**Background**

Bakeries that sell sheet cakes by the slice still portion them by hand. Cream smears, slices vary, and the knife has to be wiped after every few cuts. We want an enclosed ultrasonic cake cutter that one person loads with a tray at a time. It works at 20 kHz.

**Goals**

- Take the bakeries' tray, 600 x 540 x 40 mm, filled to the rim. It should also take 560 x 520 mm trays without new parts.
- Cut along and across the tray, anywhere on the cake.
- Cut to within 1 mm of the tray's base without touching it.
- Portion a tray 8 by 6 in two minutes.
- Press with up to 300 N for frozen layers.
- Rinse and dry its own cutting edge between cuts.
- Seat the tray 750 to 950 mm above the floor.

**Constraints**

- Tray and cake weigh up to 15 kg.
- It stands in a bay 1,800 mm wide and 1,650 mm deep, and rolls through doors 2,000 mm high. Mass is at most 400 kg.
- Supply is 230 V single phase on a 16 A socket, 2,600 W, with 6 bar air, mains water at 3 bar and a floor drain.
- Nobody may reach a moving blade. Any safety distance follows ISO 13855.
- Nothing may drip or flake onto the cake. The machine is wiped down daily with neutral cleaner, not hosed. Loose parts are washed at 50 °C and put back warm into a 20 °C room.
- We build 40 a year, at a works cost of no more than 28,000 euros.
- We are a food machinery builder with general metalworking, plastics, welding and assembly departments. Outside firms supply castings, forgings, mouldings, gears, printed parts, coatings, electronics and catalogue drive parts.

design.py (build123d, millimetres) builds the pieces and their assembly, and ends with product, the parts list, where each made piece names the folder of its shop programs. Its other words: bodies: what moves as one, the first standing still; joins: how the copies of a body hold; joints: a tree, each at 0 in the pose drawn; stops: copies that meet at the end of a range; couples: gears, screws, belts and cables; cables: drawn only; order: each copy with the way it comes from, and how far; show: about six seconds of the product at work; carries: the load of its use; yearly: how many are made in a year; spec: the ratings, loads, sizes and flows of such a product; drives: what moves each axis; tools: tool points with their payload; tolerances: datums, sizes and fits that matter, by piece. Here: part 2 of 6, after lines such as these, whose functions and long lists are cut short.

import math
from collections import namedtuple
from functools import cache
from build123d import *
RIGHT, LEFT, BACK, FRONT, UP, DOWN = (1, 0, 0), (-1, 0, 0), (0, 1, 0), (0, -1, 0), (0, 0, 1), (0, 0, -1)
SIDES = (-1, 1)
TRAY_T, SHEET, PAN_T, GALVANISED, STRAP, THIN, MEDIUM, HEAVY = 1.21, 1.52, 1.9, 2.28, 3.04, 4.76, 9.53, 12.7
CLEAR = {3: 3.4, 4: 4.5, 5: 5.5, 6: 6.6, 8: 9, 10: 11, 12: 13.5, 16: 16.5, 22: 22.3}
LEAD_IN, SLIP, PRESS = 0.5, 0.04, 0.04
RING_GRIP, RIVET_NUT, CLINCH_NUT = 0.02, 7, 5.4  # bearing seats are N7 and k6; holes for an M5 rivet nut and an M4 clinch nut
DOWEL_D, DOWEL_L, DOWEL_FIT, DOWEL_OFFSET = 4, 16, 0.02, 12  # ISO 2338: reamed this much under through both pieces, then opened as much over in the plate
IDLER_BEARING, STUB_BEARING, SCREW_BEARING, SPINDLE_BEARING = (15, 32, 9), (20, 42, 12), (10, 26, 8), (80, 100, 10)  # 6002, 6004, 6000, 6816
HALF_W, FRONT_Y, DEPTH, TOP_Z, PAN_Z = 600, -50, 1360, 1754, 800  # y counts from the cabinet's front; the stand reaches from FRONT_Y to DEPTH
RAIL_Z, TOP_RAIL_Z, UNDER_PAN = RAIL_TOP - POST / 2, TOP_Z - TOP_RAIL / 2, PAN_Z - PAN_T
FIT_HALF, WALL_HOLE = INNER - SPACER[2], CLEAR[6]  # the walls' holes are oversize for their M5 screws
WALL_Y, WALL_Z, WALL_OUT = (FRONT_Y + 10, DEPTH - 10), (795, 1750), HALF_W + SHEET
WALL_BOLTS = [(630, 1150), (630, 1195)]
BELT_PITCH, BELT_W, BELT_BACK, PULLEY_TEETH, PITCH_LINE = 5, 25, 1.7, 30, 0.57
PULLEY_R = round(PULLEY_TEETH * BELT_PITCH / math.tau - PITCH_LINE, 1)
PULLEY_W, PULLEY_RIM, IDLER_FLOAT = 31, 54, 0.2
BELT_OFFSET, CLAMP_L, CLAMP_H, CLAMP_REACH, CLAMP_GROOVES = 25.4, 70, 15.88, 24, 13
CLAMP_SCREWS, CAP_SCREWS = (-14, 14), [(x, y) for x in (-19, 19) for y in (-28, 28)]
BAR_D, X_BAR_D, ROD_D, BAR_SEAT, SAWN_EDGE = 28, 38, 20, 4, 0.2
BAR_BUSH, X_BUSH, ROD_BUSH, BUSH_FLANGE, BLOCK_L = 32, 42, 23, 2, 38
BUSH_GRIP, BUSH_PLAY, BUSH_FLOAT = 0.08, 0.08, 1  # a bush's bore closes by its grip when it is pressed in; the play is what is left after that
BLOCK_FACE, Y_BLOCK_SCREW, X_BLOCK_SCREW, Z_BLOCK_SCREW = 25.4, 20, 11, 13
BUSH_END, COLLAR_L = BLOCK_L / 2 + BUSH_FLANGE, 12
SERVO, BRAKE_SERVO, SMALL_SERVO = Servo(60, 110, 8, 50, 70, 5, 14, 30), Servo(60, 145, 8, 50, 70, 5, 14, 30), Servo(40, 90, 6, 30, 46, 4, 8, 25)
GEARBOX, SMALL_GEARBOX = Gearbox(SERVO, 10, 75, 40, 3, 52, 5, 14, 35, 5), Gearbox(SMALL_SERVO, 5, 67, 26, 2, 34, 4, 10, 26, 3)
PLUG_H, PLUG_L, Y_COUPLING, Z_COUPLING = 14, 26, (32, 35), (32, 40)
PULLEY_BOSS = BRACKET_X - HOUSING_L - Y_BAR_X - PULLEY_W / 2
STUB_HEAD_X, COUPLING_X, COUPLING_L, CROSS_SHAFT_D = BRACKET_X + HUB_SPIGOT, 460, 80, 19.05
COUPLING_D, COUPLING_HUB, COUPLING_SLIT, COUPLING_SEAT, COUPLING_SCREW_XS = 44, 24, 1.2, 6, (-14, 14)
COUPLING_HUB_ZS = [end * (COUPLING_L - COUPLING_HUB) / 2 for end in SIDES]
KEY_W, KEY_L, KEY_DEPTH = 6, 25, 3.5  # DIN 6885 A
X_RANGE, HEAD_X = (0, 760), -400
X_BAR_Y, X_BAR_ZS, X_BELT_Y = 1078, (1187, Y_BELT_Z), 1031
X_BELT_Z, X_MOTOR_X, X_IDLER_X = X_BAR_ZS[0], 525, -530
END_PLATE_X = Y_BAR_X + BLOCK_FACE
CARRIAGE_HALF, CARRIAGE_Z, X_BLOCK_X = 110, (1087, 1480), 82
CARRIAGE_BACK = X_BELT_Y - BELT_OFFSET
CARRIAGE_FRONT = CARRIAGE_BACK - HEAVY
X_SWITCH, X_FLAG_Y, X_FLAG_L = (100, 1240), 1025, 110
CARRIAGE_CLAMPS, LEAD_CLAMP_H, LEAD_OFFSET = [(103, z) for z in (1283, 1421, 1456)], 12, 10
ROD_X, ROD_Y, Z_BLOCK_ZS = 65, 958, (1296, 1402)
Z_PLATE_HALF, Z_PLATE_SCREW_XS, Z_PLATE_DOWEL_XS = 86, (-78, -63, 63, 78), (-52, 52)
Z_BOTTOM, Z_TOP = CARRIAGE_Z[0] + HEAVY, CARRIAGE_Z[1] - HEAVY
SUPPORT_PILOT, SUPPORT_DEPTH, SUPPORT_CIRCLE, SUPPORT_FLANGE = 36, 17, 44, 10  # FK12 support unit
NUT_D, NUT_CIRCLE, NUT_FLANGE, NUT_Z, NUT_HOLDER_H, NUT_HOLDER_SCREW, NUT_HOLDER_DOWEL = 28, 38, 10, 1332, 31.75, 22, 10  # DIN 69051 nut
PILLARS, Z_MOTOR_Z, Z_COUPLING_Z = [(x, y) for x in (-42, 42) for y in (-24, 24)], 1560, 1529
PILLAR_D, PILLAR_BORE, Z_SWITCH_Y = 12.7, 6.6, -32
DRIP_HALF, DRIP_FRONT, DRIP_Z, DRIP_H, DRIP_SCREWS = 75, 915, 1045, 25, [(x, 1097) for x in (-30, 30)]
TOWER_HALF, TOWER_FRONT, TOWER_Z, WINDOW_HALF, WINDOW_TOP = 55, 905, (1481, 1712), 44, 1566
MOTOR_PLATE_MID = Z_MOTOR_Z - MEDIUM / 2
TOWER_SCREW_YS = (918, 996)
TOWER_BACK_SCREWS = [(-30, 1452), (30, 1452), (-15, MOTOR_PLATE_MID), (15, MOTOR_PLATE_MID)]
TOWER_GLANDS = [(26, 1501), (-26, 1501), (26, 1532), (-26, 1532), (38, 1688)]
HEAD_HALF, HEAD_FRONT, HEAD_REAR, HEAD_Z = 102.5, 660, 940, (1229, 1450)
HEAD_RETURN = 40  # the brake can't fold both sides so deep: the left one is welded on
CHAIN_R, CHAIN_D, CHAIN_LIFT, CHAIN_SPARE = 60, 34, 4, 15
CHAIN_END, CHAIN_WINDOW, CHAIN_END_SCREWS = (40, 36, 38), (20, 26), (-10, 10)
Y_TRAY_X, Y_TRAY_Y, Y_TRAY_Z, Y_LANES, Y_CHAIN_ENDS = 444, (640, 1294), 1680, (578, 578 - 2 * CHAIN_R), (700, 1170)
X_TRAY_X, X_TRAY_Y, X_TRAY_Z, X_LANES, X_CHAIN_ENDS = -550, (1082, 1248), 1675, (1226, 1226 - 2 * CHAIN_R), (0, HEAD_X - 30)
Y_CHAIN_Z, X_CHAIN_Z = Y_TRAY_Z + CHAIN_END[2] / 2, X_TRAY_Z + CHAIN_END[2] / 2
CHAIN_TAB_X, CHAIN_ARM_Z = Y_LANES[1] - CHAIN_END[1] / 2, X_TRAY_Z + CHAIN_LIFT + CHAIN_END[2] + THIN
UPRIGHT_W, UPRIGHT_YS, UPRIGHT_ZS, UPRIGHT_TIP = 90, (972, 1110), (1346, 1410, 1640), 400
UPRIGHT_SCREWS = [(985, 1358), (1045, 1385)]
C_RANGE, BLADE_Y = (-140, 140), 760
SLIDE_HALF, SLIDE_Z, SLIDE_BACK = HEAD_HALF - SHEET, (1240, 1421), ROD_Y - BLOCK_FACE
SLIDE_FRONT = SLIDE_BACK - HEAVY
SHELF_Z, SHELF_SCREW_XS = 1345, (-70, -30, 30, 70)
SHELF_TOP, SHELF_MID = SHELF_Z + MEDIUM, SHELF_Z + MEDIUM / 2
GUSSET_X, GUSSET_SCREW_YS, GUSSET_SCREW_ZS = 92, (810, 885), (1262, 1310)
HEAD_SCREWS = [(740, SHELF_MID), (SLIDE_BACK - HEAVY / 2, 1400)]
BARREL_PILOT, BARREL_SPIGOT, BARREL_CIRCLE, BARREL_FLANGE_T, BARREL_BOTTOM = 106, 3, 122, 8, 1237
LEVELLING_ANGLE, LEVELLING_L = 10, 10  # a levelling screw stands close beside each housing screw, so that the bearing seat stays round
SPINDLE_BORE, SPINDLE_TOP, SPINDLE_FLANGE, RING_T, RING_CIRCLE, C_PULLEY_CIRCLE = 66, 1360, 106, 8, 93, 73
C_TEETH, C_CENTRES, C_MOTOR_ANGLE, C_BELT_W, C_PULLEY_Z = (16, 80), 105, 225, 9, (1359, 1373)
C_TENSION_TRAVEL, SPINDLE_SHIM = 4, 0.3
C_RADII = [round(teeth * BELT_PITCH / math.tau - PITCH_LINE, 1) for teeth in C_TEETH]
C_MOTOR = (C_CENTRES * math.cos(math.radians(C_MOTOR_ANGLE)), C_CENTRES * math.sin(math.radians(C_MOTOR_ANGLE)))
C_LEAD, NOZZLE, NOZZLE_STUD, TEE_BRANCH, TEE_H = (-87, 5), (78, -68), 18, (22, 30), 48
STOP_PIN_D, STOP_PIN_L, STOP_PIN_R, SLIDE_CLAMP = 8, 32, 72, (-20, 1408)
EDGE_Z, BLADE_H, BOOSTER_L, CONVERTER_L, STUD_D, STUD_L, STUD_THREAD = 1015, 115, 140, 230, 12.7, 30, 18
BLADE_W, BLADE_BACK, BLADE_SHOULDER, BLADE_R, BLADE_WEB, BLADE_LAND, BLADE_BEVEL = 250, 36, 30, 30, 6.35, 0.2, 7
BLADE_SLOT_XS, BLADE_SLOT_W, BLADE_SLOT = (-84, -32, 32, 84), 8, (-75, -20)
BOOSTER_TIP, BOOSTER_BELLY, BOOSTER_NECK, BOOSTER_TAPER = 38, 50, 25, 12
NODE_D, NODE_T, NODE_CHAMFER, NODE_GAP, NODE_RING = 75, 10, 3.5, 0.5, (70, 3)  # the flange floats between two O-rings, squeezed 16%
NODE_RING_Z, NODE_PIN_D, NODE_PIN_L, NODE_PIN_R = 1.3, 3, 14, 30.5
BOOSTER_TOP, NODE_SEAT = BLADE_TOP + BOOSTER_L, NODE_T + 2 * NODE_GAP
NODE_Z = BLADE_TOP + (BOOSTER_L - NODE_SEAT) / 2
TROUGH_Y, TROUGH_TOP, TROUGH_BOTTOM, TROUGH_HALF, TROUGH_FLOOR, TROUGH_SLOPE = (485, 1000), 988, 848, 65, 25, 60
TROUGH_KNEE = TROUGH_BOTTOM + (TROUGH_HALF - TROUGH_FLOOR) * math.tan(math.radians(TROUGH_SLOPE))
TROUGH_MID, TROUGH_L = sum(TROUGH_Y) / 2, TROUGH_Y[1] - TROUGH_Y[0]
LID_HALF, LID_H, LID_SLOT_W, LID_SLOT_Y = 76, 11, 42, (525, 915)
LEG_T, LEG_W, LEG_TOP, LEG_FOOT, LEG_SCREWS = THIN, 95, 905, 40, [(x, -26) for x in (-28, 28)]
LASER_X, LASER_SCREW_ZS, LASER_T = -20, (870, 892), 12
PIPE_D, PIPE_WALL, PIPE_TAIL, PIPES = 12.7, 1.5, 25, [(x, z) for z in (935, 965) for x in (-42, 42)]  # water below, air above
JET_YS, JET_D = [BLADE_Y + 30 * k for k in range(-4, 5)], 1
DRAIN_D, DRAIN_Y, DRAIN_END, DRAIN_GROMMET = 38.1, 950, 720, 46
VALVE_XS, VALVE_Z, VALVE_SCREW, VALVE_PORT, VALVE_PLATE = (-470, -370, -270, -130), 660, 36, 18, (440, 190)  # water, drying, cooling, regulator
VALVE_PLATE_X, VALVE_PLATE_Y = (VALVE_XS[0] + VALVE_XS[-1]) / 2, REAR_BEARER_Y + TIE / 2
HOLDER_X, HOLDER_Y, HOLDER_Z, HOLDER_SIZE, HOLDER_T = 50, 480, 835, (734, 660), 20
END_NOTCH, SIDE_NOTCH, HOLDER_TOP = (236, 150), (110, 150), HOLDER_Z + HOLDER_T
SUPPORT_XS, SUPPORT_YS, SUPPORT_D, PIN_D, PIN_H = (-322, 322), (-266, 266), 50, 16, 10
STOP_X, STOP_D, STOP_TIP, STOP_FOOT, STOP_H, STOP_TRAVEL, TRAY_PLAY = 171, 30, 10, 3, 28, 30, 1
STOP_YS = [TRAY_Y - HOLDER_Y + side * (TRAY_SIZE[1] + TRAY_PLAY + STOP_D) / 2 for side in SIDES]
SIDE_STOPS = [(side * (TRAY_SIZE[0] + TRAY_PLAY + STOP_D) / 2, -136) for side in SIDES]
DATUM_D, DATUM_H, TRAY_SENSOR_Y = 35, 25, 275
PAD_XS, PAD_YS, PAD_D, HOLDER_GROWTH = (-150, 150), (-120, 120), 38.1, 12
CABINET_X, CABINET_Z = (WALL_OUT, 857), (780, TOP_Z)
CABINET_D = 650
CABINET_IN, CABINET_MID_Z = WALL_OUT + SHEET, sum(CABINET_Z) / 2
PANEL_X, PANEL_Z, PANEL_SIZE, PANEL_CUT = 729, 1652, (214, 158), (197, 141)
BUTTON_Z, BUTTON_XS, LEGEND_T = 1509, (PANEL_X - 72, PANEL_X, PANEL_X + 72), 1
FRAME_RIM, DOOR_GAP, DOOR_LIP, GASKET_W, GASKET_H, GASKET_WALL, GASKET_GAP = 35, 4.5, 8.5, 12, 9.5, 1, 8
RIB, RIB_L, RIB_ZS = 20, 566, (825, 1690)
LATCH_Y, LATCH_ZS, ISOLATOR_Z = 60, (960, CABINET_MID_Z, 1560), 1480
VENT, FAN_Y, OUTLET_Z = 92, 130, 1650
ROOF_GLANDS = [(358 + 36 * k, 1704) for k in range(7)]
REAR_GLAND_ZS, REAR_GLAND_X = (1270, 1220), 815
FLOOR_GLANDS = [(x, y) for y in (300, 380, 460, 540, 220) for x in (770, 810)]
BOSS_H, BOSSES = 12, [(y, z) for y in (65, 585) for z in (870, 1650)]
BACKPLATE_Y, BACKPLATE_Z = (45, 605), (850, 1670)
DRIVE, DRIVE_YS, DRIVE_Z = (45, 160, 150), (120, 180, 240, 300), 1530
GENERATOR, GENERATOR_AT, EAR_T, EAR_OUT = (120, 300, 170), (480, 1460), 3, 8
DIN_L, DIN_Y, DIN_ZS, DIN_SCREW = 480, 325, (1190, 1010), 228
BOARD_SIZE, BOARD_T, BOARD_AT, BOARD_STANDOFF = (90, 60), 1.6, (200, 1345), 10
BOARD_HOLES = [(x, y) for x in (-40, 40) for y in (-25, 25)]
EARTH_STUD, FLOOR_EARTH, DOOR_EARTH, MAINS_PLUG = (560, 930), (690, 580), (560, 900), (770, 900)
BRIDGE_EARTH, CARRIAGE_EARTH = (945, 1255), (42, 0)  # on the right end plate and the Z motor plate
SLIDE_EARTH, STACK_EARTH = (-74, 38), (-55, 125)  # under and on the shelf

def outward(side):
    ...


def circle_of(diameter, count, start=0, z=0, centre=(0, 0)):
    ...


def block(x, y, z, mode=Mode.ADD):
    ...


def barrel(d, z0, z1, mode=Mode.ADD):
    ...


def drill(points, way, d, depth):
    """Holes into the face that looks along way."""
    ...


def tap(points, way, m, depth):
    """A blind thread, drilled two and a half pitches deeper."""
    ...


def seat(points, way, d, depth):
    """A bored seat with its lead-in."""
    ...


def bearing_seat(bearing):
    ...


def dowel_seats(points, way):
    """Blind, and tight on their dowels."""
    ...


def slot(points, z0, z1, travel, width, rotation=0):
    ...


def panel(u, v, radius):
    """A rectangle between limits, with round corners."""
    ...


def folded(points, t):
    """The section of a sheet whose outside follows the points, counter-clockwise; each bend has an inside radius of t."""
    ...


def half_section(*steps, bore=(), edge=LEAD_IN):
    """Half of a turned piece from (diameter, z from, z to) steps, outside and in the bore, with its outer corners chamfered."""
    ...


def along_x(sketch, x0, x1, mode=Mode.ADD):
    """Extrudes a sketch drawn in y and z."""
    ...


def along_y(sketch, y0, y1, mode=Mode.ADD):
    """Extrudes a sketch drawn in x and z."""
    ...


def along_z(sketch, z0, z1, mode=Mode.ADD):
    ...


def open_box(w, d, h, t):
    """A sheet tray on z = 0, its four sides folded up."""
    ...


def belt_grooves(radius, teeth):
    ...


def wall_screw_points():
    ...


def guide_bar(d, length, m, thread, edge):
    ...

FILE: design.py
def make_x_chain_tray():  # a channel over the bridge, with a tab that tows the Y chain; its front is y = 0
    wide, tab_y, tab_z = X_TRAY_Y[1] - X_TRAY_Y[0], Y_CHAIN_ENDS[1] - X_TRAY_Y[0], Y_CHAIN_Z + CHAIN_LIFT - X_TRAY_Z
    with BuildPart() as tray:
        along_x(folded([(0, 15), (0, -SHEET), (wide, -SHEET), (wide, 30)], SHEET), X_TRAY_X, CHAIN_TAB_X - 2 * SHEET)
        along_y(folded([(UPRIGHT_TIP, -SHEET), (CHAIN_TAB_X, -SHEET), (CHAIN_TAB_X, tab_z + 12)], SHEET), tab_y - 25, tab_y + 25)
        drill([(X_CHAIN_ENDS[0] + x, X_LANES[0] - X_TRAY_Y[0], 0) for x in CHAIN_END_SCREWS], UP, CLEAR[4], SHEET)
        drill([(CHAIN_TAB_X, tab_y + y, tab_z) for y in CHAIN_END_SCREWS], RIGHT, CLEAR[4], SHEET)
    return tray.part


def make_right_upright():  # rises from the end plate, whose outside is x = 0, and folds in under the X chain's tray
    (low, high), (foot, knee, neck), top = UPRIGHT_YS, UPRIGHT_ZS, X_TRAY_Z - SHEET
    front = [(0, 0), (0, knee - foot), (high - low, neck - foot), (high - low, top - foot)]
    with BuildPart() as upright:
        along_y(folded([(THIN, 0), (THIN, top - foot), (UPRIGHT_TIP - END_PLATE_X - HEAVY, top - foot)], THIN), 0, high - low + UPRIGHT_W)
        with BuildSketch(Plane.YZ):
            Polygon(*[(y + UPRIGHT_W, z) for y, z in front], *front[::-1], align=None)
        extrude(amount=HALF_W, both=True, mode=Mode.INTERSECT)
        drill([(THIN, y - low, z - foot) for y, z in UPRIGHT_SCREWS], RIGHT, CLEAR[6], THIN)
    return upright.part


def make_left_upright():
    return mirror(make_right_upright(), about=Plane.YZ)


# Carriage and Z axis


def x_block_screw_points():
    return [(side * X_BLOCK_X, z + end * X_BLOCK_SCREW) for z in X_BAR_ZS for side in SIDES for end in SIDES]


def z_plate_points(xs):
    return [(x, z) for z in (Z_BOTTOM - HEAVY / 2, Z_TOP + HEAVY / 2) for x in xs]


def carriage_dowel_points():
    blocks = [(side * X_BLOCK_X + end * DOWEL_OFFSET, z - end * X_BLOCK_SCREW) for z in X_BAR_ZS for side in SIDES for end in SIDES]
    return blocks + z_plate_points(Z_PLATE_DOWEL_XS)


def x_clamp_screw_points():
    return [(x, X_BELT_Z + PULLEY_R - CLAMP_H / 2) for x in CLAMP_SCREWS]


def make_carriage_plate():
    """Its front is y = 0 and its lower edge z = 0."""
    def on(places):
        return [(x, 0, z - CARRIAGE_Z[0]) for x, z in places]

    with BuildPart() as plate:
        with BuildSketch() as outline:
            add(panel((-CARRIAGE_HALF, CARRIAGE_HALF), (0, CARRIAGE_Z[1] - CARRIAGE_Z[0]), 6))
            with Locations((0, 215)):
                RectangleRounded(100, 130, 20, mode=Mode.SUBTRACT)
        along_y(outline.sketch, 0, HEAVY)
        drill(on(x_block_screw_points() + z_plate_points(Z_PLATE_SCREW_XS)), FRONT, CLEAR[6], HEAVY)
        drill(on(x_clamp_screw_points()), FRONT, CLEAR[5], HEAVY)
        drill(on(TOWER_BACK_SCREWS[:2] + DRIP_SCREWS), FRONT, 5, HEAVY)
        drill(on([X_SWITCH]), FRONT, 8, HEAVY)
        drill(on(CARRIAGE_CLAMPS), FRONT, 4, HEAVY)
        drill(on(carriage_dowel_points()), FRONT, DOWEL_D + DOWEL_FIT, HEAVY)
    return plate.part


def z_plate(front):
    """Holds the rods' ends: z = 0 is the face with their seats, and the origin is on the screw's axis."""
    rear, rods = CARRIAGE_FRONT - ROD_Y, [(side * ROD_X, 0, 0) for side in SIDES]
    with BuildPart() as plate:
        along_z(panel((-Z_PLATE_HALF, Z_PLATE_HALF), (front, rear), 3), -HEAVY, 0)
        drill(rods, UP, CLEAR[8], HEAVY)
        seat(rods, UP, ROD_D + SLIP, BAR_SEAT)
        tap([(x, rear, -HEAVY / 2) for x in Z_PLATE_SCREW_XS], BACK, 6, 14)
        dowel_seats([(x, rear, -HEAVY / 2) for x in Z_PLATE_DOWEL_XS], BACK)
    return plate.part


def make_z_bottom_plate():
    with BuildPart() as plate:
        add(z_plate(-21))
        drill([(0, 0, 0)], UP, 20, HEAVY)
        seat([(0, 0, 0)], UP, SCREW_BEARING[1], SCREW_BEARING[2] + 1)  # H7 and deeper than the 6000, which slides in it: only the top bearing locates the screw
    return plate.part


def make_z_top_plate():  # fitted upside down
    with BuildPart() as plate:
        add(z_plate(-42))
        seat([(0, 0, 0)], UP, SUPPORT_PILOT, HEAVY)
        drill(circle_of(SUPPORT_CIRCLE, 4, 45), UP, 4, HEAVY)
        drill([(x, y, 0) for x, y in PILLARS], UP, 5, HEAVY)
        drill([(0, Z_SWITCH_Y, 0)], UP, 8, HEAVY)
    return plate.part


def make_z_rod():
    return guide_bar(ROD_D, Z_TOP - Z_BOTTOM + 2 * BAR_SEAT, 8, 15, 1)


def make_pillar():
    height = Z_MOTOR_Z - MEDIUM - CARRIAGE_Z[1]
    with BuildPart() as pillar:
        revolve(half_section((PILLAR_D, 0, height)), Axis.Z)
        drill([(0, 0, height)], UP, PILLAR_BORE, height)
    return pillar.part


def make_z_motor_plate():
    half, rear, middle = TOWER_HALF - SHEET, CARRIAGE_BACK - ROD_Y, -MEDIUM / 2
    with BuildPart() as plate:
        along_z(panel((-half, half), (TOWER_FRONT + 4 - ROD_Y, rear), 3), -MEDIUM, 0)
        seat([(0, 0, 0)], UP, BRAKE_SERVO.pilot, MEDIUM)
        drill(circle_of(BRAKE_SERVO.circle, 4, 45), UP, 5, MEDIUM)
        drill([(x, y, 0) for x, y in PILLARS], UP, CLEAR[5], MEDIUM)
        drill([(*CARRIAGE_EARTH, 0)], UP, 6, MEDIUM)
        for side in SIDES:
            tap([(side * half, y - ROD_Y, middle) for y in TOWER_SCREW_YS], outward(side), 4, 10)
        tap([(x, rear, middle) for x, _ in TOWER_BACK_SCREWS[2:]], BACK, 5, 9)
    return plate.part


def make_tower():
    """The Z motor's cover: its front is y = 0, with a window for the head's leads."""
    deep, high, flat = CARRIAGE_BACK - TOWER_FRONT, TOWER_Z[1] - TOWER_Z[0], TOWER_HALF - 2 * SHEET
    with BuildPart() as tower:
        along_z(folded([(-TOWER_HALF, deep), (-TOWER_HALF, 0), (TOWER_HALF, 0), (TOWER_HALF, deep)], SHEET), 0, high - 2 * SHEET)
        along_x(folded([(deep, high), (0, high), (0, 0)], SHEET), -flat, flat)
        along_y(panel((-WINDOW_HALF, WINDOW_HALF), (-20, WINDOW_TOP - TOWER_Z[0]), 10), 0, SHEET, Mode.SUBTRACT)
        for side in SIDES:
            drill([(side * TOWER_HALF, y - TOWER_FRONT, MOTOR_PLATE_MID - TOWER_Z[0]) for y in TOWER_SCREW_YS], outward(side), CLEAR[4], SHEET)
    return tower.part


def make_tower_back():  # its arm tows the X chain
    arm_x, arm_y, arm_z = X_CHAIN_ENDS[1] - HEAD_X, X_LANES[1] - CARRIAGE_BACK, CHAIN_ARM_Z - TOWER_Z[0]
    with BuildPart() as plate:
        along_y(panel((-TOWER_HALF, TOWER_HALF), (TOWER_BACK_SCREWS[0][1] - 12 - TOWER_Z[0], TOWER_Z[1] - TOWER_Z[0]), 3), 0, THIN)
        along_x(folded([(arm_y + CHAIN_END[1] / 2, arm_z), (0, arm_z), (0, 0)], THIN), arm_x - CHAIN_END[0] / 2, arm_x + CHAIN_END[0] / 2)
        drill([(arm_x + x, arm_y, arm_z) for x in CHAIN_END_SCREWS], UP, CLEAR[4], THIN)
        drill([(x, 0, z - TOWER_Z[0]) for x, z in TOWER_BACK_SCREWS], FRONT, CLEAR[5], THIN)
        drill([(x, 0, z - TOWER_Z[0]) for x, z in TOWER_GLANDS], FRONT, 16, THIN)
    return plate.part


def make_drip_tray():
    """Catches grease under the rods and the screw. Its tall back lies on the carriage at y = 0."""
    front, tall, flat = DRIP_FRONT - CARRIAGE_BACK, DRIP_SCREWS[0][1] + 9 - DRIP_Z, DRIP_HALF - SHEET
    with BuildPart() as tray:
        along_x(folded([(front, DRIP_H), (front, 0), (SHEET, 0), (SHEET, tall)], SHEET), -flat, flat)
        for side in SIDES:
            block((side * 45, side * DRIP_HALF), (0, SHEET), (CARRIAGE_Z[0] - 2 - DRIP_Z, tall), Mode.SUBTRACT)
        drill([(x, 0, z - DRIP_Z) for x, z in DRIP_SCREWS], FRONT, CLEAR[5], SHEET)
    return tray.part


def make_drip_tray_end():  # welded on all round, so that the tray holds liquid
    with BuildPart() as end:
        along_x(panel((DRIP_FRONT - CARRIAGE_BACK, SHEET), (0, DRIP_H), 2 * SHEET), -SHEET / 2, SHEET / 2)
    return end.part


# Slide, spindle and stack


def slide_front_screw_points():
    blocks = [(side * ROD_X + end * Z_BLOCK_SCREW, z) for z in Z_BLOCK_ZS for side in SIDES for end in SIDES]
    return blocks + [(side * NUT_HOLDER_SCREW, NUT_Z - NUT_HOLDER_H / 2) for side in SIDES]


def slide_back_screw_points():
    return [(x, SHELF_MID) for x in SHELF_SCREW_XS] + [(side * GUSSET_X, z) for side in SIDES for z in GUSSET_SCREW_ZS]


def slide_dowel_points():
    blocks = [(side * ROD_X + end * Z_BLOCK_SCREW, z + end * DOWEL_OFFSET) for z in Z_BLOCK_ZS for side in SIDES for end in SIDES]
    return blocks + [(end * NUT_HOLDER_SCREW, NUT_Z - NUT_HOLDER_H / 2 + end * NUT_HOLDER_DOWEL) for end in SIDES]


def make_slide_plate():
    foot = SLIDE_Z[0]
    with BuildPart() as plate:
        along_y(panel((-SLIDE_HALF, SLIDE_HALF), (0, SLIDE_Z[1] - foot), 3), 0, HEAVY)
        drill([(x, 0, z - foot) for x, z in slide_front_screw_points()], FRONT, CLEAR[6], HEAVY)
        drill([(x, 0, z - foot) for x, z in slide_back_screw_points()], FRONT, CLEAR[5], HEAVY)
        drill([(x, 0, z - foot) for x, z in slide_dowel_points()], FRONT, DOWEL_D + DOWEL_FIT, HEAVY)
        drill([(SLIDE_CLAMP[0], 0, SLIDE_CLAMP[1] - foot)], FRONT, 4, HEAVY)
        for side in SIDES:
            tap([(side * SLIDE_HALF, HEAVY / 2, HEAD_SCREWS[1][1] - foot)], outward(side), 4, 10)
    return plate.part


def make_nut_holder():
    with BuildPart() as holder:
        along_z(panel((-30, 30), (-BLOCK_FACE, 22), 3), -NUT_HOLDER_H, 0)
        seat([(0, 0, 0)], UP, NUT_D + SLIP, NUT_HOLDER_H)
        tap(circle_of(NUT_CIRCLE, 4, 45), UP, 5, 12)
        tap([(side * NUT_HOLDER_SCREW, -BLOCK_FACE, -NUT_HOLDER_H / 2) for side in SIDES], FRONT, 6, 14)
        dowel_seats([(end * NUT_HOLDER_SCREW, -BLOCK_FACE, end * NUT_HOLDER_DOWEL - NUT_HOLDER_H / 2) for end in SIDES], FRONT)
    return holder.part


def c_drive_slots():
    """The C gearbox slides in these to tension its belt: places, depth and width for its shaft, its pilot and its screws."""
    return [([C_MOTOR], MEDIUM, 15), ([C_MOTOR], SMALL_GEARBOX.spigot + 0.5, SMALL_GEARBOX.pilot + 0.3),
            (circle_of(SMALL_GEARBOX.circle, 4, 45, 0, C_MOTOR), MEDIUM, CLEAR[4])]


def make_shelf():  # its underside is z = 0, round the blade's axis
    rear = SLIDE_FRONT - BLADE_Y
    with BuildPart() as shelf:
        along_z(panel((-SLIDE_HALF, SLIDE_HALF), (HEAD_FRONT + 2 - BLADE_Y, rear), 4), 0, MEDIUM)
        seat([(0, 0, 0)], DOWN, BARREL_PILOT, MEDIUM)
        drill(circle_of(BARREL_CIRCLE, 6), DOWN, 5, MEDIUM)
        for places, depth, width in c_drive_slots():
            slot(places, 0, depth, C_TENSION_TRAVEL, width, rotation=90)
        drill([(side * GUSSET_X, y - BLADE_Y, 0) for side in SIDES for y in GUSSET_SCREW_YS], DOWN, CLEAR[5], MEDIUM)
        drill([(*NOZZLE, 0)], DOWN, 8, MEDIUM)
        drill([(*C_LEAD, 0)], DOWN, 13, MEDIUM)
        drill([(*SLIDE_EARTH, 0), (*STACK_EARTH, 0)], DOWN, 6, MEDIUM)
        drill([(0, STOP_PIN_R, 0)], DOWN, STOP_PIN_D - DOWEL_FIT, MEDIUM)
        tap([(x, rear, MEDIUM / 2) for x in SHELF_SCREW_XS], BACK, 5, 14)
        for side in SIDES:
            tap([(side * SLIDE_HALF, HEAD_SCREWS[0][0] - BLADE_Y, MEDIUM / 2)], outward(side), 4, 10)
    return shelf.part


def make_gusset():  # its origin is the corner between shelf and slide plate
    reach, drop = GUSSET_SCREW_YS[0] - 15 - SLIDE_FRONT, SLIDE_Z[0] + 5 - SHELF_Z
    with BuildPart() as gusset:
        with BuildSketch(Plane.YZ) as outline:
            Polygon((0, 0), (reach, 0), (reach, -18), (-18, drop), (0, drop), align=None)
            fillet(outline.vertices(), 2)
        extrude(amount=MEDIUM / 2, both=True)
        tap([(0, y - SLIDE_FRONT, 0) for y in GUSSET_SCREW_YS], UP, 5, 12)
        tap([(0, 0, z - SHELF_Z) for z in GUSSET_SCREW_ZS], BACK, 5, 14)
    return gusset.part


def make_head_cover():
    deep, foot = HEAD_REAR - HEAD_FRONT, HEAD_Z[0]
    with BuildPart() as cover:
        along_z(folded([(-HEAD_HALF, HEAD_RETURN), (-HEAD_HALF, 0), (HEAD_HALF, 0), (HEAD_HALF, deep)], SHEET), 0, HEAD_Z[1] - foot)
        drill([(HEAD_HALF, y - HEAD_FRONT, z - foot) for y, z in HEAD_SCREWS], RIGHT, CLEAR[4], SHEET)
    return cover.part


def make_head_cover_side():
    foot = HEAD_Z[0]
    with BuildPart() as side:
        block((0, SHEET), (HEAD_RETURN, HEAD_REAR - HEAD_FRONT), (0, HEAD_Z[1] - foot))
        drill([(0, y - HEAD_FRONT, z - foot) for y, z in HEAD_SCREWS], LEFT, CLEAR[4], SHEET)
    return side.part


def levelling_points(z=0):
    return circle_of(BARREL_CIRCLE, 6, LEVELLING_ANGLE, z)


def make_spindle_housing():  # hangs under the shelf at z = 0; set screws in its flange bear on the shelf and level the edge
    low, (outer, width) = BARREL_BOTTOM - SHELF_Z, bearing_seat(SPINDLE_BEARING)
    with BuildPart() as housing:
        revolve(half_section((112, low, -BARREL_FLANGE_T), (132, -BARREL_FLANGE_T, 0), (BARREL_PILOT - 0.15, 0, BARREL_SPIGOT),
                             bore=[(outer, low, low + width), (95, low + width, BARREL_SPIGOT - width), (outer, BARREL_SPIGOT - width, BARREL_SPIGOT)]), Axis.Z)
        drill(circle_of(BARREL_CIRCLE, 6), UP, CLEAR[5], BARREL_FLANGE_T)
        drill(levelling_points(), UP, 5, BARREL_FLANGE_T)
    return housing.part


def make_spindle():  # hollow, round the converter; the clamp ring seats on z = 0 and shuts the O-rings in
    flange, shoulder, top = 15, BARREL_BOTTOM - NODE_Z, SPINDLE_TOP - NODE_Z
    with BuildPart() as spindle:
        revolve(half_section((SPINDLE_FLANGE, 0, flange), (85, flange, shoulder), (SPINDLE_BEARING[0] + RING_GRIP, shoulder, top),
                             bore=[(NODE_D + 2 * NODE_GAP, 0, NODE_SEAT), (SPINDLE_BORE, NODE_SEAT, top)]), Axis.Z)
        drill(circle_of(RING_CIRCLE, 6), DOWN, 5, flange)
        tap(circle_of(C_PULLEY_CIRCLE, 6, 0, top), UP, 3, 11)
    return spindle.part


def make_spindle_pulley():  # seats on the spindle's end at z = 0 and closes up its bearings through a shim
    hub, (low, top) = SHELF_Z + BARREL_SPIGOT + SPINDLE_SHIM - SPINDLE_TOP, [z - SPINDLE_TOP for z in C_PULLEY_Z]
    with BuildPart() as pulley:
        revolve(half_section((86, hub, low), (2 * C_RADII[1], low, top), bore=[(SPINDLE_BEARING[0] + 0.1, hub, 0), (SPINDLE_BORE, 0, top)]), Axis.Z)
        along_z(belt_grooves(C_RADII[1], C_TEETH[1]), low, top, Mode.SUBTRACT)
        drill(circle_of(C_PULLEY_CIRCLE, 6, 0, top), UP, CLEAR[3], top)
    return pulley.part


def make_stop_ring():  # lies on the pulley; its lug meets the shelf's pin at each end of the turn
    lug = 180 - C_RANGE[1] - math.degrees(math.asin(STOP_PIN_D / 2 / STOP_PIN_R))
    with BuildPart() as ring:
        with BuildSketch():
            Circle(STOP_PIN_R + 6)
            Polygon((0, 0), *[Vector(0, -2 * STOP_PIN_R).rotate(Axis.Z, side * lug) for side in SIDES], align=None, mode=Mode.INTERSECT)
            Circle(43)
            Circle(SPINDLE_BORE / 2 - 1, mode=Mode.SUBTRACT)
        extrude(amount=STRAP)
        drill(circle_of(C_PULLEY_CIRCLE, 6, 0, STRAP), UP, CLEAR[3], STRAP)
    return ring.part


def make_clamp_ring():
    with BuildPart() as ring:
        revolve(half_section((SPINDLE_FLANGE, -RING_T, 0), bore=[(BOOSTER_BELLY + 4, -RING_T, 0)]), Axis.Z)
        drill(circle_of(RING_CIRCLE, 6), UP, CLEAR[5], RING_T)
        drill([(0, NODE_PIN_R, 0)], UP, NODE_PIN_D - DOWEL_FIT, RING_T)
    return ring.part


def make_booster():
    """Half a wave long and alike at both ends, so that its gain is 1 and its flange lies on the node."""
    tip, belly, flange = BOOSTER_TIP / 2, BOOSTER_BELLY / 2, (BOOSTER_L - NODE_T) / 2
    lower = [(0, 0), (tip - LEAD_IN, 0), (tip, LEAD_IN), (tip, BOOSTER_NECK), (belly, BOOSTER_NECK + BOOSTER_TAPER), (belly, flange),
             (NODE_D / 2 - NODE_CHAMFER, flange), (NODE_D / 2, flange + NODE_CHAMFER)]
    with BuildPart() as booster:
        with BuildSketch(Plane.XZ):
            Polygon(*lower, *[(r, BOOSTER_L - z) for r, z in lower[::-1]], align=None)
        revolve(axis=Axis.Z)
        tap([(0, 0, 0)], DOWN, STUD_D, STUD_THREAD)
        tap([(0, 0, BOOSTER_L)], UP, STUD_D, STUD_THREAD)
        drill([(0, NODE_PIN_R, flange)], DOWN, NODE_PIN_D + NODE_GAP, NODE_T)  # the clamp ring's pin clocks it without touching
        for side in SIDES:
            drill([(side * tip, 0, BOOSTER_NECK / 2)], outward(side), 6.5, 5)  # for a pin spanner
    return booster.part


def blade_run_out():
    """How far down the blade its shoulder's radius reaches the web."""
    step = (BLADE_BACK - BLADE_WEB) / 2
    return BLADE_SHOULDER + math.sqrt(BLADE_R ** 2 - (BLADE_R - step) ** 2)


def make_blade():
    """Lies flat, its back on y = 0 and its edge toward -y."""
    back, web, bevel = BLADE_BACK / 2, BLADE_WEB / 2, (BLADE_WEB - BLADE_LAND) / 2 / math.tan(math.radians(BLADE_BEVEL))
    with BuildPart() as blade:
        with BuildSketch(Plane.YZ):
            with BuildLine():
                Polyline((-BLADE_SHOULDER, back), (0, back), (0, 0), (-BLADE_H, 0), (-BLADE_H, BLADE_LAND / 2), (bevel - BLADE_H, web),
                         (-blade_run_out(), web))
                TangentArc((-blade_run_out(), web), (-BLADE_SHOULDER, back), tangent=(1, 0))
            make_face()
            mirror(about=Plane.XZ)
        extrude(amount=BLADE_W / 2, both=True)
        with BuildSketch():
            with Locations(*[(x, sum(BLADE_SLOT) / 2) for x in BLADE_SLOT_XS]):
                SlotCenterToCenter(BLADE_SLOT[1] - BLADE_SLOT[0], BLADE_SLOT_W, rotation=90)
        extrude(amount=back, both=True, mode=Mode.SUBTRACT)
        tap([(0, 0, 0)], BACK, STUD_D, STUD_THREAD)
    return blade.part


# Washing trough; z = 0 is the underside of its floor


def trough_outline(grow=0):
    half = [(TROUGH_FLOOR + grow / 2, -grow), (TROUGH_HALF + grow, TROUGH_KNEE - TROUGH_BOTTOM), (TROUGH_HALF + grow, TROUGH_TOP - TROUGH_BOTTOM)]
    return [(-x, z) for x, z in half[::-1]] + half


def make_trough():
    with BuildPart() as trough:
        along_y(folded(trough_outline(), SHEET), STRAP - TROUGH_L / 2, TROUGH_L / 2 - STRAP)
        drill([(0, DRAIN_Y - TROUGH_MID, 0)], DOWN, DRAIN_D + 0.2, SHEET)
    return trough.part


def make_trough_front():
    """Its ears centre the lid."""
    top, ear = TROUGH_TOP - TROUGH_BOTTOM, LID_HALF - 2 * SHEET
    with BuildPart() as end:
        with BuildSketch() as outline:
            Polygon(*trough_outline(2), align=None)
            add(panel((-ear, ear), (top - LID_H, top), 2))
        along_y(outline.sketch, 0, STRAP)
    return end.part


def make_trough_rear():
    with BuildPart() as end:
        add(make_trough_front())
        drill([(x, 0, z - TROUGH_BOTTOM) for x, z in PIPES], FRONT, PIPE_D + 0.2, STRAP)
    return end.part


def make_trough_leg():
    with BuildPart() as leg:
        along_x(folded([(-LEG_FOOT, 0), (0, 0), (0, LEG_TOP - PAN_Z)], LEG_T), -LEG_W / 2, LEG_W / 2)
        drill([(x, y, 0) for x, y in LEG_SCREWS], DOWN, CLEAR[6], LEG_T)
        drill([(LASER_X, 0, z - PAN_Z) for z in LASER_SCREW_ZS], BACK, 3, LEG_T)
    return leg.part


def make_trough_lid():
    """Drawn as it is folded, rim upward."""
    with BuildPart() as lid:
        open_box(2 * LID_HALF, TROUGH_L + 4 * SHEET + 0.4, LID_H, SHEET)
        along_z(panel((-LID_SLOT_W / 2, LID_SLOT_W / 2), [y - TROUGH_MID for y in LID_SLOT_Y], 8), 0, SHEET, Mode.SUBTRACT)
    return lid.part


def make_spray_pipe():
    start = TROUGH_Y[0] + STRAP
    with BuildPart() as pipe:
        with BuildSketch():
            Circle(PIPE_D / 2)
            Circle(PIPE_D / 2 - PIPE_WALL, mode=Mode.SUBTRACT)
        extrude(amount=TROUGH_Y[1] + PIPE_TAIL - start)
        drill([(PIPE_D / 2, 0, y - start) for y in JET_YS], RIGHT, JET_D, PIPE_D / 2)
    return pipe.part


def make_drain_pipe():
    with BuildPart() as pipe:
        with BuildSketch():
            Circle(DRAIN_D / 2)
            Circle(DRAIN_D / 2 - PIPE_WALL, mode=Mode.SUBTRACT)
        extrude(amount=TROUGH_BOTTOM + SHEET - DRAIN_END)
    return pipe.part


def make_valve_plate():
    wide, high = VALVE_PLATE
    with BuildPart() as plate:
        along_y(panel((-wide / 2, wide / 2), (UNDER_PAN - 8 - high - VALVE_Z, UNDER_PAN - 8 - VALVE_Z), 6), 0, THIN)
        drill([(x - VALVE_PLATE_X + end * VALVE_SCREW, 0, 0) for x in VALVE_XS for end in SIDES], FRONT, 4, THIN)
    return plate.part


# Holder and tray


def make_holder():
    """Four notches let a hand lift the tray. The datum post and one slot locate it, and leave it free to grow when warm."""
    wide, deep = HOLDER_SIZE
    with BuildPart() as holder:
        with BuildSketch() as outline:
            Rectangle(wide, deep)
            with GridLocations(0, deep - END_NOTCH[1], 1, 2):
                Rectangle(*END_NOTCH, mode=Mode.SUBTRACT)
            with GridLocations(wide - SIDE_NOTCH[0], 0, 2, 1):
                Rectangle(*SIDE_NOTCH, mode=Mode.SUBTRACT)
            fillet(outline.vertices(), 10)
            with Locations(*[(side * STOP_X, y - STOP_TRAVEL / 2) for side in SIDES for y in STOP_YS]):
                SlotCenterToCenter(STOP_TRAVEL, 7, rotation=90, mode=Mode.SUBTRACT)
            with Locations(*[(x - math.copysign(STOP_TRAVEL / 2, x), y) for x, y in SIDE_STOPS]):
                SlotCenterToCenter(STOP_TRAVEL, 7, mode=Mode.SUBTRACT)
        extrude(amount=HOLDER_T)
        drill([(SUPPORT_XS[1], SUPPORT_YS[0], 0)], DOWN, DATUM_D + 0.6, HOLDER_T)
        slot([(SUPPORT_XS[0], SUPPORT_YS[0])], 0, PIN_H + 1, HOLDER_GROWTH, PIN_D + 0.6)
        drill([(x, SUPPORT_YS[1], 0) for x in SUPPORT_XS], DOWN, PIN_D + HOLDER_GROWTH, PIN_H + 1)
    return holder.part


def support(pin, height):
    high = HOLDER_Z - PAN_Z
    with BuildPart() as post:
        revolve(half_section((SUPPORT_D, 0, high), (pin, high, high + height), edge=1), Axis.Z)
        tap([(0, 0, 0)], DOWN, 8, 18)
    return post.part


def make_holder_support():
    return support(PIN_D, PIN_H)

def make_datum_post():
    """It passes through the holder; the blade's height is taught on its top."""
    return support(DATUM_D, DATUM_H)


def make_holder_pad():  # takes the cutting force under the holder's middle
    with BuildPart() as pad:
        revolve(half_section((PAD_D, 0, HOLDER_Z - PAN_Z)), Axis.Z)
    return pad.part


def make_tray_stop():
    """A cone: a tray that is set down up to 10 off slides into its place."""
    tip, base = STOP_TIP / 2, STOP_D / 2
    with BuildPart() as stop:
        with BuildSketch(Plane.XZ):
            Polygon((0, 0), (base - LEAD_IN, 0), (base, LEAD_IN), (base, STOP_FOOT), (tip, STOP_H - 1), (tip - 1, STOP_H), (0, STOP_H), align=None)
        revolve(axis=Axis.Z)
        tap([(0, 0, 0)], DOWN, 6, 13)
    return stop.part


def make_side_stop():  # the same cone in the holder's blue, beside the tray
    return make_tray_stop()


# Cabinet; its origin is the lower front corner at the wall


def in_cabinet(x, y, z):
    return (x - CABINET_X[0], y, z - CABINET_Z[0])


def cabinet_screw_points():
    return [(y, z) for y, z in wall_screw_points() if y < CABINET_D]


def make_cabinet_shell():
    wide, _, high = in_cabinet(CABINET_X[1], 0, CABINET_Z[1])
    with BuildPart() as shell:
        along_z(folded([(wide, CABINET_D), (0, CABINET_D), (0, 0), (wide, 0)], SHEET), 0, high)
        for places, d in ((cabinet_screw_points(), WALL_HOLE), (WALL_BOLTS, CLEAR[6]), (ROOF_GLANDS, CLEAR[16])):
            drill([in_cabinet(WALL_OUT, y, z) for y, z in places], LEFT, d, SHEET)
        x, _, z = in_cabinet(PANEL_X, 0, PANEL_Z)
        along_y(panel((x - PANEL_CUT[0] / 2, x + PANEL_CUT[0] / 2), (z - PANEL_CUT[1] / 2, z + PANEL_CUT[1] / 2), 1), 0, SHEET, Mode.SUBTRACT)
        drill([in_cabinet(x, 0, BUTTON_Z) for x in BUTTON_XS], FRONT, CLEAR[22], SHEET)
        drill([in_cabinet(PANEL_X, CABINET_D, ISOLATOR_Z)], BACK, CLEAR[22], SHEET)
        drill([in_cabinet(REAR_GLAND_X, CABINET_D, z) for z in REAR_GLAND_ZS], BACK, CLEAR[16], SHEET)
        z = OUTLET_Z - CABINET_Z[0]
        along_y(panel((x - VENT / 2, x + VENT / 2), (z - VENT / 2, z + VENT / 2), 1), CABINET_D - SHEET, CABINET_D, Mode.SUBTRACT)
    return shell.part


def make_cabinet_top():
    with BuildPart() as top:
        along_z(panel((SHEET, CABINET_X[1] - CABINET_X[0]), (SHEET, CABINET_D - SHEET), 2), 0, SHEET)
    return top.part


def make_cabinet_floor():
    x = PANEL_X - CABINET_X[0]
    with BuildPart() as floor:
        add(make_cabinet_top())
        drill([(x - CABINET_X[0], y, 0) for x, y in FLOOR_GLANDS], DOWN, CLEAR[16], SHEET)
        along_z(panel((x - VENT / 2, x + VENT / 2), (FAN_Y - VENT / 2, FAN_Y + VENT / 2), 1), 0, SHEET, Mode.SUBTRACT)
    return floor.part


def door_outline(inset, radius):
    """The cabinet's side, less a margin, about its middle."""
    wide, high = CABINET_D / 2 - inset, (CABINET_Z[1] - CABINET_Z[0]) / 2 - inset
    return panel((-wide, wide), (-high, high), radius)


def make_door_frame():
    with BuildPart() as frame:
        along_z(door_outline(SHEET, 1), 0, THIN)
        along_z(door_outline(FRAME_RIM, 10), 0, THIN, Mode.SUBTRACT)
    return frame.part


def make_door():  # its outside is z = 0
    with BuildPart() as door:
        open_box(CABINET_D - 2 * DOOR_GAP, CABINET_Z[1] - CABINET_Z[0] - 2 * DOOR_GAP, DOOR_LIP, SHEET)
        drill([(LATCH_Y - CABINET_D / 2, CABINET_MID_Z - z, 0) for z in LATCH_ZS], DOWN, CLEAR[22], SHEET)
    return door.part


def make_door_rib():  # keeps the door's top and bottom edges on the gasket
    with BuildPart() as rib:
        along_y(folded([(-RIB, RIB), (-RIB, 0), (0, 0)], SHEET), -RIB_L / 2, RIB_L / 2)
    return rib.part


def make_weld_boss():  # carries the backplate, or an earth wire
    with BuildPart() as spacer:
        revolve(half_section((22, 0, BOSS_H)), Axis.Z)
        drill([(0, 0, BOSS_H)], UP, 6, BOSS_H)
    return spacer.part


def unit_screw_points():
    drives = [(y, DRIVE_Z + end * (DRIVE[1] / 2 + EAR_OUT)) for y in DRIVE_YS for end in SIDES]
    return drives + [(GENERATOR_AT[0], GENERATOR_AT[1] + end * (GENERATOR[1] / 2 + EAR_OUT)) for end in SIDES]


def rail_screw_points():
    return [(DIN_Y + end * DIN_SCREW, z) for z in DIN_ZS for end in SIDES]


def standoff_points():
    return [(BOARD_AT[0] + x, BOARD_AT[1] + y) for x, y in BOARD_HOLES]


def make_backplate():
    def on(places):
        return [(y, z - BACKPLATE_Z[0], 0) for y, z in places]

    with BuildPart() as plate:
        along_z(panel(BACKPLATE_Y, (0, BACKPLATE_Z[1] - BACKPLATE_Z[0]), 5), 0, GALVANISED)
        drill(on(BOSSES), DOWN, CLEAR[6], GALVANISED)
        drill(on([*unit_screw_points(), *rail_screw_points()]), DOWN, CLINCH_NUT, GALVANISED)
        drill(on([EARTH_STUD]), DOWN, 5, GALVANISED)
        drill(on(standoff_points()), DOWN, 4.2, GALVANISED)
    return plate.part


def make_output_board():  # switches the Z brake and the three valves
    with BuildPart() as board:
        with BuildSketch():
            Rectangle(*BOARD_SIZE)
            with Locations(*BOARD_HOLES):
                Circle(1.6, mode=Mode.SUBTRACT)
        extrude(amount=BOARD_T)
    return board.part


# Bought parts


def hexagon(flats, z0, z1, mode=Mode.ADD):
    with BuildSketch() as outline:
        RegularPolygon(flats / 2, 6, major_radius=False)
    along_z(outline.sketch, z0, z1, mode)


@cache
def make_screw(standard, m, length):
    cap, button = {3: 5.5, 4: 7, 5: 8.5, 6: 10, 8: 13, 12: 18}[m], {3: 5.7, 4: 7.6, 5: 9.5, 6: 10.5}.get(m, 0)
    head, keys = {
        "ISO4762": ([(m / 2, 0), (cap / 2, 0), (cap / 2, 0.9 * m), (0.45 * cap, m)], {3: 2.5, 4: 3, 5: 4, 6: 5, 8: 6, 12: 10}),
        "ISO7380": ([(m / 2, 0), (button / 2, 0), (button / 2, 0.08 * m), (0.45 * button, 0.22 * m), (0.39 * m, 0.55 * m)], {3: 2, 4: 2.5, 5: 3, 6: 4}),
        "ISO10642": ([(m / 2, -0.62 * m), (1.12 * m, 0)], {4: 2.5, 5: 3, 8: 5}),
        "ISO4017": ([(m / 2, 0), (0.81 * m, 0), (0.81 * m, 0.66 * m)], {8: 13}),
        "ISO4026": ([(m / 2, 0)], {3: 1.5, 5: 2.5, 6: 3})}[standard]
    top, point = head[-1][1], min(0.12 * m, 0.6)
    with BuildPart() as screw:
        with BuildSketch(Plane.XZ):
            Polygon((0, -length), (m / 2 - point, -length), (m / 2, point - length), *head, (0, top), align=None)
        revolve(axis=Axis.Z)
        if standard == "ISO4017":
            hexagon(keys[m], 0, top)
        else:
            hexagon(keys[m], top - (0.55 if standard == "ISO4762" else 0.42) * m, top, Mode.SUBTRACT)
    return screw.part


def make_nut(m, flats, height):
    with BuildPart() as nut:
        hexagon(flats, 0, height)
        barrel(m, 0, height, Mode.SUBTRACT)
    return nut.part


def make_clinch_nut():
    with BuildPart() as nut:
        revolve(half_section((CLINCH_NUT, -0.9, 0), (7.9, 0, 2), bore=[(4, -0.9, 2)], edge=0), Axis.Z)
    return nut.part


def make_earth_stud():
    with BuildPart() as stud:
        revolve(half_section((5, 0, 15), edge=0), Axis.Z)
    return stud.part


def make_dowel(d, length):
    with BuildPart() as dowel:
        revolve(half_section((d, 0, length), edge=d / 10), Axis.Z)
    return dowel.part


def make_o_ring(bore, cord):
    with BuildPart() as ring:
        Torus((bore + cord) / 2, cord / 2)
    return ring.part


def make_rivet_nut():  # without the bulge that setting raises behind the wall
    with BuildPart() as nut:
        revolve(half_section((RIVET_NUT, -11, 0), bore=[(5, -11, -4), (5.4, -4, 0)], edge=0), Axis.Z)
    return nut.part


def make_ring(bore, outside, width):
    with BuildPart() as ring:
        barrel(outside, 0, width)
        barrel(bore, 0, width, Mode.SUBTRACT)
    return ring.part


def make_inner_ring(bore, outside, width):
    return make_ring(bore, bore + 0.32 * (outside - bore), width)


def make_outer_ring(bore, outside, width):
    return make_ring(bore + 0.32 * (outside - bore) + 0.6, outside, width)


def make_bush(bar, outside, flange, length, side_float=0):
    """As it is sold, before it is pressed in; a floating one has its bore drawn out along x."""
    half, end, bore = BLOCK_L / 2, BUSH_END - length, bar + BUSH_GRIP + BUSH_PLAY
    with BuildPart() as bush:
        revolve(half_section((outside + BUSH_GRIP, end, half), (flange, half, BUSH_END), bore=[(bore, end, BUSH_END)], edge=0.3), Axis.Z)
        if side_float:
            slot([(0, 0)], end, BUSH_END, side_float, bore)
    return bush.part


def make_collar(bar):
    """A slit clamp collar; its buffered face is z = 0."""
    with BuildPart() as collar:
        revolve(half_section((bar + 9, 0, 2), (bar + 17, 2, COLLAR_L), bore=[(bar, 0, COLLAR_L)]), Axis.Z)
        block((0, bar), (-0.7, 0.7), (0, COLLAR_L), Mode.SUBTRACT)
    return collar.part


def toothed_wheel(radius, teeth, width, rim):
    flange = 2 if width > 20 else 1.5
    barrel(rim, -width / 2, width / 2)
    with BuildSketch() as gap:
        Circle(rim)
        Circle(radius, mode=Mode.SUBTRACT)
        add(belt_grooves(radius, teeth))
    along_z(gap.sketch, flange - width / 2, width / 2 - flange, Mode.SUBTRACT)


def toothed_pulley(radius, teeth, width, rim, bore, key, set_screw):
    toothed_wheel(radius, teeth, width, rim)
    drill([(0, radius, 0)], BACK, set_screw, radius)
    barrel(bore, -width, width, Mode.SUBTRACT)
    block((0, bore / 2 + 0.46 * key), (-key / 2, key / 2), (-width, width), Mode.SUBTRACT)


def make_idler():
    with BuildPart() as idler:
        toothed_wheel(PULLEY_R, PULLEY_TEETH, PULLEY_W, PULLEY_RIM)
        barrel(28, -PULLEY_W, PULLEY_W, Mode.SUBTRACT)
        for end in SIDES:
            seat([(0, 0, end * PULLEY_W / 2)], (0, 0, end), *bearing_seat(IDLER_BEARING))
    return idler.part


def make_y_pulley():
    with BuildPart() as pulley:
        barrel(26.5, 0, PULLEY_W / 2 + PULLEY_BOSS)
        toothed_pulley(PULLEY_R, PULLEY_TEETH, PULLEY_W, PULLEY_RIM, STUB_BEARING[0], KEY_W, 5)
    return pulley.part


def make_x_pulley():
    with BuildPart() as pulley:
        toothed_pulley(PULLEY_R, PULLEY_TEETH, PULLEY_W, PULLEY_RIM, GEARBOX.shaft, GEARBOX.key, 5)
    return pulley.part


def make_c_pulley():
    with BuildPart() as pulley:
        toothed_pulley(C_RADII[0], C_TEETH[0], C_PULLEY_Z[1] - C_PULLEY_Z[0], 30, SMALL_GEARBOX.shaft, SMALL_GEARBOX.key, 3)
    return pulley.part


def make_key():
    with BuildPart() as key:
        with BuildSketch(Plane.YZ.offset(STUB_BEARING[0] / 2 - KEY_DEPTH)):
            SlotOverall(KEY_L, KEY_W, rotation=90)
        extrude(amount=KEY_W)
    return key.part


def make_belt(first, second, centres, width):
    """Its back alone, round a wheel at the origin and another along +x; its teeth are left out."""
    lean = math.asin((first - second) / centres)
    with BuildPart() as belt:
        with BuildSketch():
            for grow, mode in ((BELT_BACK, Mode.ADD), (0, Mode.SUBTRACT)):
                ends = [(x + (r + grow) * math.sin(lean), (r + grow) * math.cos(lean)) for x, r in ((0, first), (centres, second))]
                with BuildLine():
                    Line(*ends)
                    ThreePointArc(ends[1], (centres + second + grow, 0), (ends[1][0], -ends[1][1]))
                    Line(*[(x, -y) for x, y in ends[::-1]])
                    ThreePointArc((ends[0][0], -ends[0][1]), (-first - grow, 0), ends[0])
                make_face(mode=mode)
        extrude(amount=width / 2, both=True)
    return belt.part


def make_coupling_hub(tapped):
    """One half of a split clamp hub: the shaft lies along z and the half toward +y."""
    holes, half = [(x, COUPLING_D / 2, 0) for x in COUPLING_SCREW_XS], COUPLING_HUB / 2 - (0 if tapped else 0.5)
    with BuildPart() as hub:
        revolve(half_section((COUPLING_D, -half, half), bore=[(CROSS_SHAFT_D, -half, half)]), Axis.Z)
        split(bisect_by=Plane((0, COUPLING_SLIT / 2, 0), z_dir=BACK))
        drill(holes, BACK, 5 if tapped else CLEAR[5], COUPLING_D / 2)
        if not tapped:
            drill(holes, BACK, 9, COUPLING_D / 2 - COUPLING_SEAT)
    return hub.part


def make_coupling_base():
    """A steel bellows between two half hubs; it takes 1.5 degrees, so that the welded brackets needn't be in line. Its wall is drawn thick."""
    half = COUPLING_L / 2 - COUPLING_HUB
    with BuildPart() as base:
        with Locations(*[(0, 0, z) for z in COUPLING_HUB_ZS]):
            add(make_coupling_hub(tapped=True))
        barrel(32, -half, half)
        for z in range(-14, 15, 7):
            barrel(COUPLING_D - 2, z - 2, z + 2)
        barrel(28, -half, half, Mode.SUBTRACT)
    return base.part


def make_coupling(outside, length, first, second, grooves):
    with BuildPart() as coupling:
        barrel(outside, -length / 2, length / 2)
        barrel(first, -length / 2, 0, Mode.SUBTRACT)
        barrel(second, 0, length / 2, Mode.SUBTRACT)
        for end in SIDES:
            block((0, outside), (-0.6, 0.6), (end * 8, end * length / 2), Mode.SUBTRACT)
        with Locations(*[(0, 0, z) for z in grooves]):
            Torus(outside / 2, 1.3, mode=Mode.SUBTRACT)
    return coupling.part


def square_flange(servo, z0, z1):
    along_z(panel((-servo.side / 2, servo.side / 2), (-servo.side / 2, servo.side / 2), 3), z0, z1)


def make_servo_case(servo):
    """Its flange is z = 0 and its plug stands on +x."""
    half, relief = servo.side / 2, servo.circle / math.sqrt(8) - 1.05 * servo.screw
    with BuildPart() as case:
        square_flange(servo, -servo.length, 0)
        with BuildSketch(Plane.XY.offset(-servo.flange)):
            with GridLocations(2 * relief + half, 2 * relief + half, 2, 2):
                RectangleRounded(half, half, 3)
        extrude(amount=-servo.length, mode=Mode.SUBTRACT)
        barrel(servo.pilot, 0, 2.5)
        block((half, half + PLUG_H), (-9, 9), (4 - servo.length, 4 + PLUG_L - servo.length))
        drill(circle_of(servo.circle, 4, 45), UP, CLEAR[servo.screw], servo.flange)
        barrel(half + 1, 24 - servo.length, -servo.flange, Mode.SUBTRACT)
        barrel(servo.shaft + 0.1, -servo.flange, 3, Mode.SUBTRACT)
    return case.part


def make_servo_rotor(servo):
    with BuildPart() as rotor:
        revolve(half_section((servo.side / 2, 24.5 - servo.length, -servo.flange - 0.5), (servo.shaft, -servo.flange - 0.5, servo.reach)), Axis.Z)
    return rotor.part


def make_gearbox_case(box):
    """Its output face is z = 0; the motor stands on the far end."""
    servo = box.servo
    with BuildPart() as case:
        barrel(servo.side, -box.length, 0)
        square_flange(servo, -box.length, 24 - box.length)
        barrel(box.pilot, 0, box.spigot)
        drill(circle_of(box.circle, 4, 45), UP, box.screw, 9)
        drill(circle_of(servo.circle, 4, 45, -box.length), DOWN, servo.screw, 12)
        barrel(servo.pilot, -box.length, 3 - box.length, Mode.SUBTRACT)
        barrel(0.7 * servo.side, -box.length, -12, Mode.SUBTRACT)
        barrel(box.shaft + 3.1, -12, box.spigot, Mode.SUBTRACT)
    return case.part


def make_gearbox_input(box):
    hub = box.servo.reach - box.length
    with BuildPart() as sun:
        barrel(box.servo.side / 2, 6 - box.length, hub + 9.5)
        barrel(8, hub + 9.5, hub + 22)
        barrel(box.servo.shaft, 6 - box.length, hub + 0.5, Mode.SUBTRACT)
        block((0, box.servo.side), (-0.6, 0.6), (6 - box.length, hub), Mode.SUBTRACT)
    return sun.part


def make_gearbox_output(box):
    with BuildPart() as carrier:
        revolve(half_section((0.7 * box.servo.side - 1, box.servo.reach - box.length + 10, -12.2), (box.shaft + 3, -12.2, box.spigot + 1),
                             (box.shaft, box.spigot + 1, box.reach)), Axis.Z)
        barrel(8.6, -box.length, box.servo.reach - box.length + 22.5, Mode.SUBTRACT)
        block((0, box.shaft / 2 + 0.4 * box.key), (-box.key / 2, box.key / 2), (box.spigot + 11, box.reach - 2))
    return carrier.part


def make_y_coupling():
    with BuildPart() as coupling:
        add(make_coupling(*Y_COUPLING, GEARBOX.shaft, GEARBOX.shaft, (-4, 4)))
        block((0, GEARBOX.shaft / 2 + 2.3), (-GEARBOX.key / 2, GEARBOX.key / 2), (-Y_COUPLING[1] / 2, 0), Mode.SUBTRACT)
    return coupling.part
